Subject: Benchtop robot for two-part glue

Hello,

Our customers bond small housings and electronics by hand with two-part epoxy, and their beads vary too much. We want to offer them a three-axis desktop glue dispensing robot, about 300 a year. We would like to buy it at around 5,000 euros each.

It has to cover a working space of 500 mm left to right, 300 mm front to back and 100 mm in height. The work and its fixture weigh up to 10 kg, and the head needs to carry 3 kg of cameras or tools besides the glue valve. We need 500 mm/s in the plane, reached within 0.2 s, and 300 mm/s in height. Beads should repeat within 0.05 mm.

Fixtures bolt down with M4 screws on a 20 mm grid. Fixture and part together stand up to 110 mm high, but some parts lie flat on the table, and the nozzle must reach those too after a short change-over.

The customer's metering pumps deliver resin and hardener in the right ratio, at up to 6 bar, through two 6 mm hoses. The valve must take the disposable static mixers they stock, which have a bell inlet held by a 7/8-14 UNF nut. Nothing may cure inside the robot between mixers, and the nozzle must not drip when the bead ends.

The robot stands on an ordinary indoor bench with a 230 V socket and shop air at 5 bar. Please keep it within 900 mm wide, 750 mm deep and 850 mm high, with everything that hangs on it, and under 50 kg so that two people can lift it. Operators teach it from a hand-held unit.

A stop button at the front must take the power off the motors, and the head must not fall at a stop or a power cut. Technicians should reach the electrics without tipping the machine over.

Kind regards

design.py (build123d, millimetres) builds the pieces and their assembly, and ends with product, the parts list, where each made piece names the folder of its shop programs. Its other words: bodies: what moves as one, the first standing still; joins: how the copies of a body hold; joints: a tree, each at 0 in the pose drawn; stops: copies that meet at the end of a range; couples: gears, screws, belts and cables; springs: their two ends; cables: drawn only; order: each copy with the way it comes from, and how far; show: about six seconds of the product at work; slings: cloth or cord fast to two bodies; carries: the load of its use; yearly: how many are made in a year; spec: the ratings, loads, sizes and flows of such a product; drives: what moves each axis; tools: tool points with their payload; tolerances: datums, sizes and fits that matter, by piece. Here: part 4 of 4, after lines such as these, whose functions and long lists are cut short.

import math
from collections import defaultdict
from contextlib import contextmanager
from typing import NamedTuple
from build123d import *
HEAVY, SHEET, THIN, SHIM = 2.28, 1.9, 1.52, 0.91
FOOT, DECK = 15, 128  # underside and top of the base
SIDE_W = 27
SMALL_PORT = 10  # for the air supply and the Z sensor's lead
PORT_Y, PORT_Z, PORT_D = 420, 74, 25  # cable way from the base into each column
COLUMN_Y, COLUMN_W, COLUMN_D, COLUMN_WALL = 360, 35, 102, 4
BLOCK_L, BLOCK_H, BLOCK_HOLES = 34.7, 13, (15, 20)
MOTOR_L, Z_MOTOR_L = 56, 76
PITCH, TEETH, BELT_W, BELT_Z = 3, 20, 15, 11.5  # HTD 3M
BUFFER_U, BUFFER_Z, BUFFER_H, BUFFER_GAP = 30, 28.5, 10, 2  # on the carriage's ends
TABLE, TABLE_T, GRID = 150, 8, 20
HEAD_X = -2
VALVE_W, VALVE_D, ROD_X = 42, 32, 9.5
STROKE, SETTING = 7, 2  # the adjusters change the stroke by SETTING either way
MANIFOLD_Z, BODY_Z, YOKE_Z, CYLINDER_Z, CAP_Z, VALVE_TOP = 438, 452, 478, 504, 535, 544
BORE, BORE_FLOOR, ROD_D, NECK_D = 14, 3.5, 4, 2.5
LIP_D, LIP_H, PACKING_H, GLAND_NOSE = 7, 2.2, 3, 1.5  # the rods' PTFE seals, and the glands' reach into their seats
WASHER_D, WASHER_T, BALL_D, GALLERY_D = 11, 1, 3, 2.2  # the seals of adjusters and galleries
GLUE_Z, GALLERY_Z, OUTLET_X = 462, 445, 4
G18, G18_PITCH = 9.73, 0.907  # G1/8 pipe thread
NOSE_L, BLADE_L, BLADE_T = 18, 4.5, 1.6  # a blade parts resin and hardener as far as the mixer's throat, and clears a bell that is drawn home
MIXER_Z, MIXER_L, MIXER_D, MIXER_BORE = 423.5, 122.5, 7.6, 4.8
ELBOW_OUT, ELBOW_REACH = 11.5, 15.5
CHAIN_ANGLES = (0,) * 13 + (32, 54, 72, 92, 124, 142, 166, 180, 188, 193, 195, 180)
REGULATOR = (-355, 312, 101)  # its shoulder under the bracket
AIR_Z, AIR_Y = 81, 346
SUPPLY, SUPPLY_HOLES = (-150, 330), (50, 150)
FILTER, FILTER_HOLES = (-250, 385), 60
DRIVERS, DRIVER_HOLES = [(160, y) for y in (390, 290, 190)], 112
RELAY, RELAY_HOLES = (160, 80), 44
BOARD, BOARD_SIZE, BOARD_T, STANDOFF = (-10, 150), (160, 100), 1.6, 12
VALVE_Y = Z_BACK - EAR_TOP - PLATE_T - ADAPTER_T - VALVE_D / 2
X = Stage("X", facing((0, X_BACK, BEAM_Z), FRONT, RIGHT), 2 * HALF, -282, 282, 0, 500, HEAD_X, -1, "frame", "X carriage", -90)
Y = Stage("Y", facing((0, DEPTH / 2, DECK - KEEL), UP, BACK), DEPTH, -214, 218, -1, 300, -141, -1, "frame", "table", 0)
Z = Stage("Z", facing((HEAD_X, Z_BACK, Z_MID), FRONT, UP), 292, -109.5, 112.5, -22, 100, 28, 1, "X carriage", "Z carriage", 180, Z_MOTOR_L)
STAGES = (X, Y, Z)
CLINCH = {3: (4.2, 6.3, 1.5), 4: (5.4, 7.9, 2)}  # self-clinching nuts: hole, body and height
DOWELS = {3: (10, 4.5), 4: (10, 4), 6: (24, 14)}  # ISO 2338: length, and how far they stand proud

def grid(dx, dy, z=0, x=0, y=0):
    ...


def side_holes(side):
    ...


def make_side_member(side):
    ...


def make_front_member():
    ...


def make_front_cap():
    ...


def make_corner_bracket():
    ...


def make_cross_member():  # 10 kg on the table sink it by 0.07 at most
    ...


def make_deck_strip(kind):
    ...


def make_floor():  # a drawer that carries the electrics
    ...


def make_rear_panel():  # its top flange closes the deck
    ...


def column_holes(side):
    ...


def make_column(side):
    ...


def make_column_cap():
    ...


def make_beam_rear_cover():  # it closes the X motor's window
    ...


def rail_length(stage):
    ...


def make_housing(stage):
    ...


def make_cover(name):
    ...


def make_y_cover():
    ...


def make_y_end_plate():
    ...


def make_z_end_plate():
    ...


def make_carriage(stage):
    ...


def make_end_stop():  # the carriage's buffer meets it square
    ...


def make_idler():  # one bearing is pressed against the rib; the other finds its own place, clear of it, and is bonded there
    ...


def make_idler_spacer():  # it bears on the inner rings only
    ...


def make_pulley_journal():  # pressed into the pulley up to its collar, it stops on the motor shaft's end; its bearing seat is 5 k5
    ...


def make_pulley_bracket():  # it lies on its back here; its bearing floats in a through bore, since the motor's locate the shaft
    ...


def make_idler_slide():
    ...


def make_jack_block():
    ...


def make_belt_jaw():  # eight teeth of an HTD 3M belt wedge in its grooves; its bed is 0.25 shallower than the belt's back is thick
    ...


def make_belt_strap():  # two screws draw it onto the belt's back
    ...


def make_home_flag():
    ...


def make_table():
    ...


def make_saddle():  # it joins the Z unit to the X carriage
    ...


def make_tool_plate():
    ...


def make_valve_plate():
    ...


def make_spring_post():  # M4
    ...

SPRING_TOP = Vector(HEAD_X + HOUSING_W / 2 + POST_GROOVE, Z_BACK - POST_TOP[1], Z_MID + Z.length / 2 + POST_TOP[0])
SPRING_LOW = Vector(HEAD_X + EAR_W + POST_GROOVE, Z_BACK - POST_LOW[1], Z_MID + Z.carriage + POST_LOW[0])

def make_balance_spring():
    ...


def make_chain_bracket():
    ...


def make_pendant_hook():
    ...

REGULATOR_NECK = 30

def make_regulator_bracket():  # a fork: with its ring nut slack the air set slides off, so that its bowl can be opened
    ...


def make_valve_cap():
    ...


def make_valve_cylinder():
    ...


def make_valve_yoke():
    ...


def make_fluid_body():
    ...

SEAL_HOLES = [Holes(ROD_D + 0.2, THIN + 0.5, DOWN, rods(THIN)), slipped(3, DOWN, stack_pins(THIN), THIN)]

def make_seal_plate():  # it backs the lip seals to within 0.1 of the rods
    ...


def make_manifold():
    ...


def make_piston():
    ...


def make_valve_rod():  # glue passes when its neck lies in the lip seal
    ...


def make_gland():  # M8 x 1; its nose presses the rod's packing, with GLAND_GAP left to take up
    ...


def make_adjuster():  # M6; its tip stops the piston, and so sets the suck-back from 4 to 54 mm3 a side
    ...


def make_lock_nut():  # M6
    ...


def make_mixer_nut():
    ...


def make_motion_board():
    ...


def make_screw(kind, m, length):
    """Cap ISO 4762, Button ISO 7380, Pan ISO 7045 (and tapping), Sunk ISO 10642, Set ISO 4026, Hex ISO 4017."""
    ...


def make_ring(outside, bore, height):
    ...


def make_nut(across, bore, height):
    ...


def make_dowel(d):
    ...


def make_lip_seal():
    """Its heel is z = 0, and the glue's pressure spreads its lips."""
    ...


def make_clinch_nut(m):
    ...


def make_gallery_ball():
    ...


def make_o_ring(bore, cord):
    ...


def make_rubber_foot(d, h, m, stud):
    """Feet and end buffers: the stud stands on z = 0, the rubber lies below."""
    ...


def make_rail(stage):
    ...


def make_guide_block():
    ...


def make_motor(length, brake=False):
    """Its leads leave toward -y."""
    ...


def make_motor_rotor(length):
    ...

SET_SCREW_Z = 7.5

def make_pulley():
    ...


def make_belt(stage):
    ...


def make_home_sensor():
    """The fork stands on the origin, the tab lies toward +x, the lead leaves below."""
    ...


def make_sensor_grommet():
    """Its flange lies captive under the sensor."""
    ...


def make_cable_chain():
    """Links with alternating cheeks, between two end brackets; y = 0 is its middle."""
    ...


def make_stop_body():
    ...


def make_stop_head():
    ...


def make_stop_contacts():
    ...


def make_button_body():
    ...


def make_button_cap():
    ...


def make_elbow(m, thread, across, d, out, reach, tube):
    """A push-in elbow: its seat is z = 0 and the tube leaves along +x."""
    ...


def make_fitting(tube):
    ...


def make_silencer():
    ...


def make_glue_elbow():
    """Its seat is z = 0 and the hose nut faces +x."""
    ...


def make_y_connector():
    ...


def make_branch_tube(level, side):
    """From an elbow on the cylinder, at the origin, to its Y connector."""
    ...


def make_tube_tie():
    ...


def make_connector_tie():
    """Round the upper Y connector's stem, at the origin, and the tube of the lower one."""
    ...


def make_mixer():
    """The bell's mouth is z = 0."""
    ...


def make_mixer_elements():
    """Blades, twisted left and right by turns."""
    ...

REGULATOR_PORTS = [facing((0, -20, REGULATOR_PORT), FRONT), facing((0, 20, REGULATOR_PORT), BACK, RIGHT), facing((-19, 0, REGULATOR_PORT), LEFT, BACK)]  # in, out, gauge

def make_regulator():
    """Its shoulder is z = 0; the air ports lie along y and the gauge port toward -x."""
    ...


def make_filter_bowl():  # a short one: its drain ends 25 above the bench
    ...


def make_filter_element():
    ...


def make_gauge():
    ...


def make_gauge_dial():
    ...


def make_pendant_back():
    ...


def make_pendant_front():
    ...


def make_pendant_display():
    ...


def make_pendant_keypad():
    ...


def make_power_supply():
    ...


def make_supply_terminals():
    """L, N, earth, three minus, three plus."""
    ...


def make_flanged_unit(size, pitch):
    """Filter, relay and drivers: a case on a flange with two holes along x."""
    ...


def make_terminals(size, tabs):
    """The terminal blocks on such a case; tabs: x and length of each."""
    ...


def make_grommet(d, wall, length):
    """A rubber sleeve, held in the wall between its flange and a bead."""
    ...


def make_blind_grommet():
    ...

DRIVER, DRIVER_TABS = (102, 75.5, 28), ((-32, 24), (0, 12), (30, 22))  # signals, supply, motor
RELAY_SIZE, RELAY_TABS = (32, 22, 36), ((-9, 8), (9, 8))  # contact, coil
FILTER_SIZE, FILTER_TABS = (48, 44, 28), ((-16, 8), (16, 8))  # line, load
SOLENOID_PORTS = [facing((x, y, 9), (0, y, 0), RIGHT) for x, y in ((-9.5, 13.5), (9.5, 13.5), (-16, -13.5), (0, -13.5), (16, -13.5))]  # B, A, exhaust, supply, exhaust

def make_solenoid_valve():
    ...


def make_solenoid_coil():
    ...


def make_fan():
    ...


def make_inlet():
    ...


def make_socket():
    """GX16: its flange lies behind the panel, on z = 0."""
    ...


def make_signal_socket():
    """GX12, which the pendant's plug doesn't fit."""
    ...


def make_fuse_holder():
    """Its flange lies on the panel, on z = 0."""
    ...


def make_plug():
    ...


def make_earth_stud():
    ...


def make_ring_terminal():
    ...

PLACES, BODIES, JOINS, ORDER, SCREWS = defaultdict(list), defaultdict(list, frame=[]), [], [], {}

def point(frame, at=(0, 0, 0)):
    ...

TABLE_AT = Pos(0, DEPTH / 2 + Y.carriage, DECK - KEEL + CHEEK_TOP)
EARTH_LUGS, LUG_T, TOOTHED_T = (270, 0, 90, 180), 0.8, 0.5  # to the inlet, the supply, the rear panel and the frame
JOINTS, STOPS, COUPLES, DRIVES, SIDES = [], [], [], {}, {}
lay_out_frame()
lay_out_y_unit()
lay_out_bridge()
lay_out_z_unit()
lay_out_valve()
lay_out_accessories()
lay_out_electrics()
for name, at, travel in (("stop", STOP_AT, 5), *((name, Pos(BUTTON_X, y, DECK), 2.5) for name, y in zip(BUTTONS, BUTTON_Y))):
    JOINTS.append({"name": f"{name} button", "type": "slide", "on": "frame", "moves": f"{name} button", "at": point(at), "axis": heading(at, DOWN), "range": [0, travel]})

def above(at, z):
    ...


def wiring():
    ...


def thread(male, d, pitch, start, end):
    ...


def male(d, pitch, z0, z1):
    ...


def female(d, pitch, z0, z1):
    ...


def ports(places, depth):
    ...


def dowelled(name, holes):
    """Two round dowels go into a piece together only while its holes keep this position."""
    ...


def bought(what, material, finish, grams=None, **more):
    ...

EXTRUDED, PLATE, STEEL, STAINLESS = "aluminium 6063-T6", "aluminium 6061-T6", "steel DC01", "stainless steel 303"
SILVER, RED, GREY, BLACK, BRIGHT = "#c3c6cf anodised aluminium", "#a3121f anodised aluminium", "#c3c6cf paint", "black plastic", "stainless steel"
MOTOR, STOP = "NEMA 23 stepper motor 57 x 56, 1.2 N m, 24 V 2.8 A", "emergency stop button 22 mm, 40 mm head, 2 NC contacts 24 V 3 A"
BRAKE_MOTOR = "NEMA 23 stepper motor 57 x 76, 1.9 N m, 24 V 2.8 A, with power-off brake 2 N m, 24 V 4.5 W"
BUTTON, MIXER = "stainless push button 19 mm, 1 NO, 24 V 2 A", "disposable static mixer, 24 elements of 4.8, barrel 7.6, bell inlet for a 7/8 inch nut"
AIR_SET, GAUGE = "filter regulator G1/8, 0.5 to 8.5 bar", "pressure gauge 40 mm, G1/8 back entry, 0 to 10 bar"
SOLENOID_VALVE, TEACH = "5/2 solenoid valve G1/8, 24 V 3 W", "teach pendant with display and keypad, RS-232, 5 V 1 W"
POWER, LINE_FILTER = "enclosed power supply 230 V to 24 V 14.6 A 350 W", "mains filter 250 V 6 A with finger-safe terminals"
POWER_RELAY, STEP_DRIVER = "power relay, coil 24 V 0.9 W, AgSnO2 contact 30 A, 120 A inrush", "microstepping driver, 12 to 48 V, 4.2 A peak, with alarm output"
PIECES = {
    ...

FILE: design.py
    **{f"{s.name} guide block": bought(f"miniature profile rail MGN12, {rail_length(s)} long, with two MGN12C blocks", "steel", "steel", 34,
                                       threads=[thread(False, 3, 0.5, at, above(at, BLOCK_H - 3.5)) for at in grid(*BLOCK_HOLES, BLOCK_H)]) for s in STAGES},
    **{f"{s.name} belt": bought(f"timing belt HTD {2 * (s.motor - s.idler) + PITCH * TEETH:g}-3M-{BELT_W}", "rubber", "black rubber", flexible=True) for s in STAGES},
    "Stepper motor": bought(MOTOR, "steel", "black paint", 520),
    "Motor rotor": bought(MOTOR, "steel", "steel", 180),
    "Brake motor": bought(BRAKE_MOTOR, "steel", "black paint", 1160),
    "Brake motor rotor": bought(BRAKE_MOTOR, "steel", "steel", 310),
    "Pulley": bought("timing pulley HTD 3M, 20 teeth, 15 mm belt, bore 8 H7", "aluminium", "aluminium", threads=[thread(False, 3, 0.5, (9 * x, 9 * y, SET_SCREW_Z), (4 * x, 4 * y, SET_SCREW_Z)) for x, y in ((1, 0), (0, 1))]),
    "Bearing outer ring": {"bought": "BEARING 685"},
    "Bearing inner ring": {"bought": "BEARING 685"},
    "Home sensor": bought("slotted optical sensor, 5 mm slot, NPN, 24 V 15 mA", "PBT", BLACK, 5),
    "End buffer": bought("rubber buffer 15 x 10 with M4 stud", "rubber", "black rubber", 4, threads=male(4, 0.7, 0, 10)),
    "Foot": bought("rubber foot 25 x 15 with M6 stud", "rubber", "black rubber", 16, threads=male(6, 1, 0, 18)),
    "Cable chain": bought(f"cable chain 15 x 24, {len(CHAIN_ANGLES)} links, with strain-relief end brackets", "PA6", BLACK, 165, flexible=True),
    "Stop button body": bought(STOP, "PA6", "#e0781e plastic", 15, threads=male(22, 1.5, 0, -13)),
    "Stop button head": bought(STOP, "PA6", "#c0182a plastic", 12),
    "Stop contact block": bought(STOP, "PA6", BLACK, 30),
    "Stop button nut": bought("panel nut M22 x 1.5", "PA6", BLACK, threads=female(22, 1.5, 0, 4)),
    "Push button body": bought(BUTTON, "stainless steel", BRIGHT, 18, threads=male(19, 1, 0, -16)),
    "Push button cap": bought(BUTTON, "stainless steel", BRIGHT, 3),
    "Push button nut": bought("panel nut M19 x 1", "brass", "chrome", threads=female(19, 1, 0, 3)),
    "Supply terminals": bought(POWER, "PBT", BLACK),
    "Power supply": bought(POWER, "aluminium", "aluminium", 730, threads=[thread(False, 4, 0.7, at, above(at, 5)) for at in grid(*SUPPLY_HOLES)]),
    "Mains filter": bought(LINE_FILTER, "steel", "zinc steel", 120),
    "Mains filter terminals": bought(LINE_FILTER, "PA6", BLACK),
    "Stop relay": bought(POWER_RELAY, "PA6", BLACK, 45),
    "Stop relay terminals": bought(POWER_RELAY, "PA6", "grey plastic"),
    "Stepper driver": bought(STEP_DRIVER, "aluminium", "black paint", 220),
    "Stepper driver terminals": bought(STEP_DRIVER, "PA6", "green plastic"),
    "Toothed washer": bought("toothed lock washer DIN 6798 A 4.3", "steel", "zinc steel"),
    "Column grommet": bought("sleeved cable grommet for a 25 mm hole, 31 long", "rubber", "black rubber"),
    "Air grommet": bought("sleeved cable grommet for a 10 mm hole, 27 long", "rubber", "black rubber"),
    "Lead grommet": bought("cable grommet for a 10 mm hole", "rubber", "black rubber"),
    "Sensor grommet": bought("sleeved cable grommet for a 6 mm hole, 13 long", "rubber", "black rubber"),
    "Blind grommet": bought("blind grommet for a 16 mm hole", "rubber", "black rubber"),
    "Fuse holder": bought("panel fuse holder M12 x 1, with a slow 5 x 20 fuse 10 A", "PBT", BLACK, 8, threads=male(12, 1, 0, -10)),
    "Mains inlet": bought("IEC C14 inlet with switch and fuse, 250 V 4 A", "PA6", BLACK, 25),
    "Fan": bought("fan 60 x 25, 24 V 2 W", "PBT", BLACK, 55),
    "Fan screw": {"bought": "TAPPING 4.8x9.5"},
    "Socket": bought("GX16 panel socket, 8 pins", "zinc", "chrome", 10, threads=male(16, 1, 0, 11.5)),
    "Socket nut": bought("panel nut M16 x 1", "brass", "chrome", threads=female(16, 1, 0, 3)),
    "Signal socket": bought("GX12 panel socket, 4 pins", "zinc", "chrome", 6, threads=male(12, 1, 0, 9.5)),
    "Small panel nut": bought("panel nut M12 x 1", "brass", "chrome", threads=female(12, 1, 0, 2)),
    "Pendant plug": bought("GX16 cable plug, 8 pins", "zinc", "chrome", 18, threads=female(16, 1, 5, 11.5)),
    "Standoff": {"bought": f"STANDOFF M3x{STANDOFF}"},
    **{f"Clinch nut M{m}": {"bought": f"CLINCH M{m}"} for m in CLINCH},
    **{f"Dowel {d}x{length}": {"bought": f"ISO2338 {d}x{length}", "material": STAINLESS, "finish": BRIGHT} for d, (length, _) in DOWELS.items()},
    "Earth stud": {"bought": "STUD M4x12"},
    "Earth nut": {"bought": "ISO4032 M4"},
    "Earth terminal": bought("ring terminal M4 for 1.5 mm2", "copper", "tin"),
    "Solenoid valve": bought(SOLENOID_VALVE, "aluminium", "aluminium", 90, threads=ports(SOLENOID_PORTS, 8)),
    "Solenoid coil": bought(SOLENOID_VALVE, "PA6", BLACK, 40),
    "Silencer": bought("sintered silencer G1/8", "brass", "brass", 7, threads=male(G18, G18_PITCH, 0, -6)),
    **{f"Fitting {d} mm": bought(f"push-in fitting G1/8 for {d} mm tube", "brass", "chrome", 9, threads=male(G18, G18_PITCH, 0, -6)) for d in (4, 6)},
    "Supply elbow": bought("push-in elbow G1/8 for 6 mm tube", "PBT", BLACK, 10, threads=male(G18, G18_PITCH, 0, -6)),
    "Air elbow": bought("push-in elbow M5 for 4 mm tube", "PBT", BLACK, 4, threads=male(5, 0.8, 0, -4)),
    "Glue elbow": bought("compression elbow G1/8 for 6 mm hose", "PP", "#1546c8 plastic", 6, threads=male(G18, G18_PITCH, 0, -5)),
    "Y connector": bought("push-in Y connector for 4 mm tube", "PBT", BLACK, 6),
    **{f"{hand} {name} tube": bought("PU air tube 4 x 2.5", "TPU", "clear", flexible=True, tube=4) for hand in ("Left", "Right") for name in ("shut", "open")},
    **{name: bought("cable tie 2.5 x 100", "PA6", "white plastic", flexible=True) for name in ("Tube tie", "Connector tie")},
    "Filter regulator": bought(AIR_SET, "aluminium", "black paint", 170, threads=male(REGULATOR_NECK, 1.5, 0, 13) + female(28, 1, -38, -30.5) + ports(REGULATOR_PORTS, 9)),
    "Filter element": bought(AIR_SET, "HDPE", "#d9822b plastic", 4),
    "Filter bowl": bought(AIR_SET, "PC", "clear", 25, threads=male(28, 1, -38, -31)),
    "Regulator nut": bought("ring nut M30 x 1.5", "POM", "#b5142d plastic", threads=female(REGULATOR_NECK, 1.5, 0, 10)),
    "Gauge": bought(GAUGE, "steel", "black paint", 50, threads=male(G18, G18_PITCH, 0, -8)),
    "Gauge dial": bought(GAUGE, "aluminium", "white paint", 2),
    "Mixer": bought(MIXER, "PP", "#e6e8f0 plastic"),
    "Mixer elements": bought(MIXER, "POM", "white plastic"),
    "Rod seal": {"bought": "ORING 4x1.5", "material": "rubber NBR"},
    "Lip seal": bought("spring-energised PTFE lip seal 4 x 7 x 2.2", "PTFE", "white plastic"),
    "Gland packing": bought("PTFE chevron packing set 4 x 7 x 3", "PTFE", "white plastic"),
    "Piston seal": {"bought": "ORING 11.5x1.5", "material": "rubber NBR"},
    "Cap seal": {"bought": "ORING 15x1", "material": "rubber NBR"},
    "Face seal": {"bought": "ORING 10x1", "material": "rubber EPDM"},
    "Gallery ball": {"bought": f"BALL {BALL_D}", "material": "stainless steel 316"},
    "Adjuster seal": bought("thread-sealing washer M6, 11 x 1, with a bonded nitrile lip that fills the thread", "stainless steel", BRIGHT),
    "Pendant back": bought(TEACH, "ABS", "#d2561a plastic", 180),
    "Pendant front": bought(TEACH, "ABS", BLACK, 120),
    "Pendant display": bought(TEACH, "glass", "#5a6b5a plastic"),
    "Pendant keypad": bought(TEACH, "PET", "grey plastic", 10),
    **SCREWS}


def copies(name, piece):
    return [at * piece for at in PLACES[name]]


if __name__ == "__main__":
    assembly = Compound(children=[
        *copies("Left side member", make_side_member(-1)),  # Left side member
        *copies("Cross member", make_cross_member()),  # Cross member
        *copies("Dowel 3x10", make_dowel(3)),  # Dowel 3x10
        *copies("Dowel 4x10", make_dowel(4)),  # Dowel 4x10
        *copies("Dowel 6x24", make_dowel(6)),  # Dowel 6x24
        *copies("Right side member", make_side_member(1)),  # Right side member
        *copies("Column grommet", make_grommet(PORT_D, 3, SIDE_W + COLUMN_WALL)),  # Column grommet
        *copies("Air grommet", make_grommet(SMALL_PORT, 3, SIDE_W)),  # Air grommet
        *copies("Toothed washer", make_ring(8, 4.3, TOOTHED_T)),  # Toothed washer
        *copies("Earth terminal", make_ring_terminal()),  # Earth terminal
        *copies("Front member", make_front_member()),  # Front member
        *copies("Stop button body", make_stop_body()),  # Stop button body
        *copies("Stop button head", make_stop_head()),  # Stop button head
        *copies("Stop button nut", make_ring(28, 22, 4)),  # Stop button nut
        *copies("Stop contact block", make_stop_contacts()),  # Stop contact block
        *copies("Corner bracket", make_corner_bracket()),  # Corner bracket
        *copies("Front cap", make_front_cap()),  # Front cap
        *copies("Inner deck strip", make_deck_strip("inner")),  # Inner deck strip
        *copies("Outer deck strip", make_deck_strip("outer")),  # Outer deck strip
        *copies("Button deck strip", make_deck_strip("button")),  # Button deck strip
        *copies("Push button body", make_button_body()),  # Push button body
        *copies("Push button cap", make_button_cap()),  # Push button cap
        *copies("Push button nut", make_nut(22, 19, 3)),  # Push button nut
        *copies("Y housing", make_housing(Y)),  # Y housing
        *copies("Y rail", make_rail(Y)),  # Y rail
        *copies("Y guide block", make_guide_block()),  # Y guide block
        *copies("Stepper motor", make_motor(MOTOR_L)),  # Stepper motor
        *copies("Motor rotor", make_motor_rotor(MOTOR_L)),  # Motor rotor
        *copies("Pulley", make_pulley()),  # Pulley
        *copies("Pulley journal", make_pulley_journal()),  # Pulley journal
        *copies("Pulley bracket", make_pulley_bracket()),  # Pulley bracket
        *copies("Idler slide", make_idler_slide()),  # Idler slide
        *copies("Jack block", make_jack_block()),  # Jack block
        *copies("Idler", make_idler()),  # Idler
        *copies("Bearing outer ring", make_ring(11, 7.3, 5)),  # Bearing outer ring
        *copies("Bearing inner ring", make_ring(6.9, 5, 5)),  # Bearing inner ring
        *copies("Idler spacer", make_idler_spacer()),  # Idler spacer
        *copies("Y belt", make_belt(Y)),  # Y belt
        *copies("Belt jaw", make_belt_jaw()),  # Belt jaw
        *copies("Belt strap", make_belt_strap()),  # Belt strap
        *copies("Sensor grommet", make_sensor_grommet()),  # Sensor grommet
        *copies("Home sensor", make_home_sensor()),  # Home sensor
        *copies("Y carriage", make_carriage(Y)),  # Y carriage
        *copies("Home flag", make_home_flag()),  # Home flag
        *copies("End buffer", make_rubber_foot(15, BUFFER_H, 4, 10)),  # End buffer
        *copies("End stop", make_end_stop()),  # End stop
        *copies("Y cover", make_y_cover()),  # Y cover
        *copies("Y end plate", make_y_end_plate()),  # Y end plate
        *copies("Table", make_table()),  # Table
        *copies("Floor", make_floor()),  # Floor
        *copies("Clinch nut M4", make_clinch_nut(4)),  # Clinch nut M4
        *copies("Clinch nut M3", make_clinch_nut(3)),  # Clinch nut M3
        *copies("Standoff", make_ring(CLINCH[3][0], 3, STANDOFF)),  # Standoff
        *copies("Earth stud", make_earth_stud()),  # Earth stud
        *copies("Earth nut", make_nut(7, 4, 3.2)),  # Earth nut
        *copies("Power supply", make_power_supply()),  # Power supply
        *copies("Supply terminals", make_supply_terminals()),  # Supply terminals
        *copies("Mains filter", make_flanged_unit(FILTER_SIZE, FILTER_HOLES)),  # Mains filter
        *copies("Mains filter terminals", make_terminals(FILTER_SIZE, FILTER_TABS)),  # Mains filter terminals
        *copies("Stop relay", make_flanged_unit(RELAY_SIZE, RELAY_HOLES)),  # Stop relay
        *copies("Stop relay terminals", make_terminals(RELAY_SIZE, RELAY_TABS)),  # Stop relay terminals
        *copies("Stepper driver", make_flanged_unit(DRIVER, DRIVER_HOLES)),  # Stepper driver
        *copies("Stepper driver terminals", make_terminals(DRIVER, DRIVER_TABS)),  # Stepper driver terminals
        *copies("Motion board", make_motion_board()),  # Motion board
        *copies("Solenoid valve", make_solenoid_valve()),  # Solenoid valve
        *copies("Solenoid coil", make_solenoid_coil()),  # Solenoid coil
        *copies("Fitting 4 mm", make_fitting(4)),  # Fitting 4 mm
        *copies("Silencer", make_silencer()),  # Silencer
        *copies("Fitting 6 mm", make_fitting(6)),  # Fitting 6 mm
        *copies("Foot", make_rubber_foot(25, FOOT, 6, 18)),  # Foot
        *copies("Rear panel", make_rear_panel()),  # Rear panel
        *copies("Mains inlet", make_inlet()),  # Mains inlet
        *copies("Fan", make_fan()),  # Fan
        *copies("Fan screw", make_screw("Pan", 4.8, 9.5)),  # Fan screw
        *copies("Socket", make_socket()),  # Socket
        *copies("Socket nut", make_nut(19, 16, 3)),  # Socket nut
        *copies("Signal socket", make_signal_socket()),  # Signal socket
        *copies("Fuse holder", make_fuse_holder()),  # Fuse holder
        *copies("Small panel nut", make_nut(14, 12, 2)),  # Small panel nut
        *copies("Left column", make_column(-1)),  # Left column
        *copies("Right column", make_column(1)),  # Right column
        *copies("X housing", make_housing(X)),  # X housing
        *copies("X rail", make_rail(X)),  # X rail
        *copies("X guide block", make_guide_block()),  # X guide block
        *copies("X belt", make_belt(X)),  # X belt
        *copies("X carriage", make_carriage(X)),  # X carriage
        *copies("Column cap", make_column_cap()),  # Column cap
        *copies("X cover", make_cover("X")),  # X cover
        *copies("Beam rear cover", make_beam_rear_cover()),  # Beam rear cover
        *copies("Blind grommet", make_blind_grommet()),  # Blind grommet
        *copies("Saddle", make_saddle()),  # Saddle
        *copies("Z housing", make_housing(Z)),  # Z housing
        *copies("Z rail", make_rail(Z)),  # Z rail
        *copies("Z guide block", make_guide_block()),  # Z guide block
        *copies("Brake motor", make_motor(Z_MOTOR_L, brake=True)),  # Brake motor
        *copies("Brake motor rotor", make_motor_rotor(Z_MOTOR_L)),  # Brake motor rotor
        *copies("Z belt", make_belt(Z)),  # Z belt
        *copies("Z carriage", make_carriage(Z)),  # Z carriage
        *copies("Z end plate", make_z_end_plate()),  # Z end plate
        *copies("Z cover", make_cover("Z")),  # Z cover
        *copies("Spring post", make_spring_post()),  # Spring post
        *copies("Balance spring", make_balance_spring()),  # Balance spring
        *copies("Chain bracket", make_chain_bracket()),  # Chain bracket
        *copies("Lead grommet", make_grommet(SMALL_PORT, SHEET, 5)),  # Lead grommet
        *copies("Cable chain", make_cable_chain()),  # Cable chain
        *copies("Tool plate", make_tool_plate()),  # Tool plate
        *copies("Valve yoke", make_valve_yoke()),  # Valve yoke
        *copies("Gland", make_gland()),  # Gland
        *copies("Valve cylinder", make_valve_cylinder()),  # Valve cylinder
        *copies("Rod seal", make_o_ring(ROD_D, 1.5)),  # Rod seal
        *copies("Piston", make_piston()),  # Piston
        *copies("Piston seal", make_o_ring(11.5, 1.5)),  # Piston seal
        *copies("Valve rod", make_valve_rod()),  # Valve rod
        *copies("Cap seal", make_o_ring(15, 1)),  # Cap seal
        *copies("Valve cap", make_valve_cap()),  # Valve cap
        *copies("Adjuster seal", make_ring(WASHER_D, 6, WASHER_T)),  # Adjuster seal
        *copies("Lock nut", make_lock_nut()),  # Lock nut
        *copies("Stroke adjuster", make_adjuster()),  # Stroke adjuster
        *copies("Fluid body", make_fluid_body()),  # Fluid body
        *copies("Gland packing", make_ring(LIP_D, ROD_D, PACKING_H)),  # Gland packing
        *copies("Lip seal", make_lip_seal()),  # Lip seal
        *copies("Face seal", make_o_ring(10, 1)),  # Face seal
        *copies("Seal plate", make_seal_plate()),  # Seal plate
        *copies("Manifold", make_manifold()),  # Manifold
        *copies("Gallery ball", make_gallery_ball()),  # Gallery ball
        *copies("Glue elbow", make_glue_elbow()),  # Glue elbow
        *copies("Air elbow", make_elbow(5, 4, 8, 9.5, ELBOW_OUT, ELBOW_REACH, 4)),  # Air elbow
        *copies("Valve plate", make_valve_plate()),  # Valve plate
        *copies("Mixer", make_mixer()),  # Mixer
        *copies("Mixer elements", make_mixer_elements()),  # Mixer elements
        *copies("Mixer nut", make_mixer_nut()),  # Mixer nut

        *copies("Y connector", make_y_connector()),  # Y connector
        *copies("Left shut tube", make_branch_tube(0, -1)),  # Left shut tube
        *copies("Right shut tube", make_branch_tube(0, 1)),  # Right shut tube
        *copies("Left open tube", make_branch_tube(1, -1)),  # Left open tube
        *copies("Right open tube", make_branch_tube(1, 1)),  # Right open tube
        *copies("Regulator bracket", make_regulator_bracket()),  # Regulator bracket
        *copies("Filter regulator", make_regulator()),  # Filter regulator
        *copies("Filter element", make_filter_element()),  # Filter element
        *copies("Filter bowl", make_filter_bowl()),  # Filter bowl
        *copies("Gauge", make_gauge()),  # Gauge
        *copies("Gauge dial", make_gauge_dial()),  # Gauge dial
        *copies("Supply elbow", make_elbow(G18, 6, 12, 13, AIR_Y - REGULATOR[1] - 20, 20, 6)),  # Supply elbow
        *copies("Regulator nut", make_ring(37, REGULATOR_NECK, 10)),  # Regulator nut
        *copies("Pendant hook", make_pendant_hook()),  # Pendant hook
        *copies("Pendant back", make_pendant_back()),  # Pendant back
        *copies("Pendant front", make_pendant_front()),  # Pendant front
        *copies("Pendant display", make_pendant_display()),  # Pendant display
        *copies("Pendant keypad", make_pendant_keypad()),  # Pendant keypad
        *copies("Pendant plug", make_plug()),  # Pendant plug
        *copies("Tube tie", make_tube_tie()),  # Tube tie
        *copies("Connector tie", make_connector_tie()),  # Connector tie
        *copies("Button screw M4x6", make_screw("Button", 4, 6)),  # Button screw M4x6
        *copies("Button screw M4x8", make_screw("Button", 4, 8)),  # Button screw M4x8
        *copies("Button screw M4x10", make_screw("Button", 4, 10)),  # Button screw M4x10
        *copies("Button screw M4x16", make_screw("Button", 4, 16)),  # Button screw M4x16
        *copies("Button screw M5x20", make_screw("Button", 5, 20)),  # Button screw M5x20
        *copies("Cap screw M3x8", make_screw("Cap", 3, 8)),  # Cap screw M3x8
        *copies("Cap screw M3x10", make_screw("Cap", 3, 10)),  # Cap screw M3x10
        *copies("Cap screw M3x12", make_screw("Cap", 3, 12)),  # Cap screw M3x12
        *copies("Cap screw M3x22", make_screw("Cap", 3, 22)),  # Cap screw M3x22
        *copies("Cap screw M3x40", make_screw("Cap", 3, 40)),  # Cap screw M3x40
        *copies("Cap screw M4x8", make_screw("Cap", 4, 8)),  # Cap screw M4x8
        *copies("Cap screw M4x10", make_screw("Cap", 4, 10)),  # Cap screw M4x10
        *copies("Cap screw M4x12", make_screw("Cap", 4, 12)),  # Cap screw M4x12
        *copies("Cap screw M4x16", make_screw("Cap", 4, 16)),  # Cap screw M4x16
        *copies("Cap screw M4x25", make_screw("Cap", 4, 25)),  # Cap screw M4x25
        *copies("Cap screw M4x30", make_screw("Cap", 4, 30)),  # Cap screw M4x30
        *copies("Cap screw M4x45", make_screw("Cap", 4, 45)),  # Cap screw M4x45
        *copies("Cap screw M5x12", make_screw("Cap", 5, 12)),  # Cap screw M5x12
        *copies("Cap screw M5x16", make_screw("Cap", 5, 16)),  # Cap screw M5x16
        *copies("Cap screw M5x25", make_screw("Cap", 5, 25)),  # Cap screw M5x25
        *copies("Cap screw M6x12", make_screw("Cap", 6, 12)),  # Cap screw M6x12
        *copies("Cap screw M6x16", make_screw("Cap", 6, 16)),  # Cap screw M6x16
        *copies("Hex screw M3x10", make_screw("Hex", 3, 10)),  # Hex screw M3x10
        *copies("Pan screw M3x5", make_screw("Pan", 3, 5)),  # Pan screw M3x5
        *copies("Pan screw M3x6", make_screw("Pan", 3, 6)),  # Pan screw M3x6
        *copies("Pan screw M3x8", make_screw("Pan", 3, 8)),  # Pan screw M3x8
        *copies("Pan screw M4x6", make_screw("Pan", 4, 6)),  # Pan screw M4x6
        *copies("Pan screw M4x8", make_screw("Pan", 4, 8)),  # Pan screw M4x8
        *copies("Pan screw M4x10", make_screw("Pan", 4, 10)),  # Pan screw M4x10
        *copies("Set screw M3x5", make_screw("Set", 3, 5)),  # Set screw M3x5
        *copies("Set screw M4x5", make_screw("Set", 4, 5)),  # Set screw M4x5
        *copies("Sunk screw M3x8", make_screw("Sunk", 3, 8)),  # Sunk screw M3x8
        *copies("Sunk screw M3x10", make_screw("Sunk", 3, 10)),  # Sunk screw M3x10
        *copies("Sunk screw M4x12", make_screw("Sunk", 4, 12)),  # Sunk screw M4x12
        *copies("Sunk screw M6x40", make_screw("Sunk", 6, 40)),  # Sunk screw M6x40
    ])

product = {
    "name": "Benchtop glue dispensing robot",
    "yearly": 300,
    "pieces": PIECES,
    "bodies": dict(BODIES),
    "joins": JOINS,
    "joints": JOINTS,
    "stops": STOPS,
    "couples": COUPLES,
    "slings": [["Cable chain-1", "frame", X.moves]],  # the chain rolls between its two brackets
    "springs": [{"copy": "Balance spring-1", "from": [X.moves, list(SPRING_TOP)], "to": [Z.moves, list(SPRING_LOW)]}],
    # Rails: 230 V 2 A from the inlet's switch and 4 A fuse through the filter to the supply. Single wires are 1 mm2 on the mains and 1.5 mm2 (15 A) on 24 V.
    #   Earth goes to the stud in the floor, and from there by leads of their own to the supply, the rear panel and the frame.
    #   24 V 14.6 A from the supply to the 10 A fuse in the rear panel. From it, 0.7 A to the board behind its 1.1 A fuse, and 9 A at most through the stop relay to the three drivers.
    #   24 V 0.35 A from behind the stop button's contact to the board's second fuse, for the solenoid valve and the brake. 5 V 0.5 A from the board's converter.
    # X, Y and Z motors, 2.8 A: each on its own 4.2 A driver by a 5 mm cable; X up the right column, Z up the left column and through the chain.
    # Drivers: step and direction from the board's X, Y and Z plugs, which bring back their alarm outputs in series. The motors have no encoders.
    # Z brake, 0.19 A: the board's brake output, by a 3 mm cable through the chain. Without current it holds 209 N against 47 N of head and payload.
    #   Gates on the board set it and shut the valve, whatever the controller does, at a stop, at a driver's alarm, and when the drivers' rail falls under 21.6 V.
    #   The drivers hold down to 12 V, and their relay stays in for 0.1 s more, so at a power cut the brake sets before the motor lets go.
    # X, Y and Z home sensors: 3 mm cables to the board's opto inputs, as have the start, reset and purge buttons.
    # Stop button: one contact lies in series with the relay's coil, the brake and the valve, by tracks alone. The other blocks the step pulses and tells the controller.
    #   The relay holds itself in, and only the reset button pulls it in again. The controller reads the rail behind it, and refuses to run if it stays up at a stop.
    # Solenoid valve, 0.13 A: the board's valve output. Fan, 0.08 A: the board's fan plug. Pendant: the GX16 socket. 24 V signals: the GX12 socket.
    # Air, 5 bar: regulator, 6 mm tube, solenoid valve, two 4 mm tubes through the chain; B, live at rest, to the valve's shut ports and A to its open ports.
    "cables": wiring(),
    "order": ORDER,
    # X and Y 1.2 N m holding and 0.6 running, Z 1.9 and 0.95, on a pitch radius of 9.55 mm; 5 bar on a piston of 14 mm
    "drives": [*({"joint": s.name, "by": DRIVES[s.name], "rated": 63, "peak": 125, "speed": 500, "brake": False} for s in (X, Y)),
               {"joint": "Z", "by": DRIVES["Z"], "rated": 99, "peak": 199, "speed": 300, "brake": True},
               *({"joint": name, "by": DRIVES[name], "rated": 70, "peak": 70, "speed": 100} for name in ("valve A", "valve B"))],
    "carries": [{"on": ["Table-1"], "newtons": 100}, {"on": ["Tool plate-1"], "newtons": 30}],
    "tolerances": dict([*(dowelled(f"{name} column", column_holes(side)["pins"]) for name, side in (("Left", -1), ("Right", 1))),
                        *(dowelled(f"{name} side member", side_holes(side)["column pins"]) for name, side in (("Left", -1), ("Right", 1))),
                        dowelled("Seal plate", SEAL_HOLES[1])]),
    "tools": [{"on": "Mixer-1", "at": [HEAD_X, VALVE_Y, MIXER_Z - MIXER_L], "payload_kg": 3},
              {"on": "Table-1", "at": point(TABLE_AT, (0, 0, TABLE_T)), "payload_kg": 10}],
    "show": [{"move": {"X": -50, "Y": 95}, "seconds": 0.8}, {"move": {"Z": -100}, "seconds": 0.6}, {"move": {"valve A": STROKE, "valve B": STROKE}, "seconds": 0.2},
             {"move": {"X": 54}, "seconds": 0.7, "steady": True}, {"move": {"Y": 195}, "seconds": 0.7, "steady": True},
             {"move": {"X": -50}, "seconds": 0.7, "steady": True}, {"move": {"Y": 95}, "seconds": 0.7, "steady": True},
             {"move": {"valve A": 0, "valve B": 0}, "seconds": 0.2}, {"move": {"Z": 0}, "seconds": 0.5}, {"move": {"X": -200, "Y": 0}, "seconds": 0.8}, {"move": {"X": 0}, "seconds": 0.6}],
    "spec": {"grams": 42000, "volts": 230, "watts": 350,
             "flows": [{"of": "epoxy", "bar": 6, "in": [HEAD_X + side * (VALVE_W / 2 + 10.5), VALVE_Y - 22, GLUE_Z], "out": [HEAD_X + side * OUTLET_X, VALVE_Y, MANIFOLD_Z - NOSE_L + 2],
                        "open": {name: STROKE}, "shut": {name: 0}, "bore": 0.5} for name, side in (("valve A", -1), ("valve B", 1))],
             "loads": [{"in": "Valve cylinder-1", "bar": 7}, {"in": "Fluid body-1", "bar": 6}]},
}
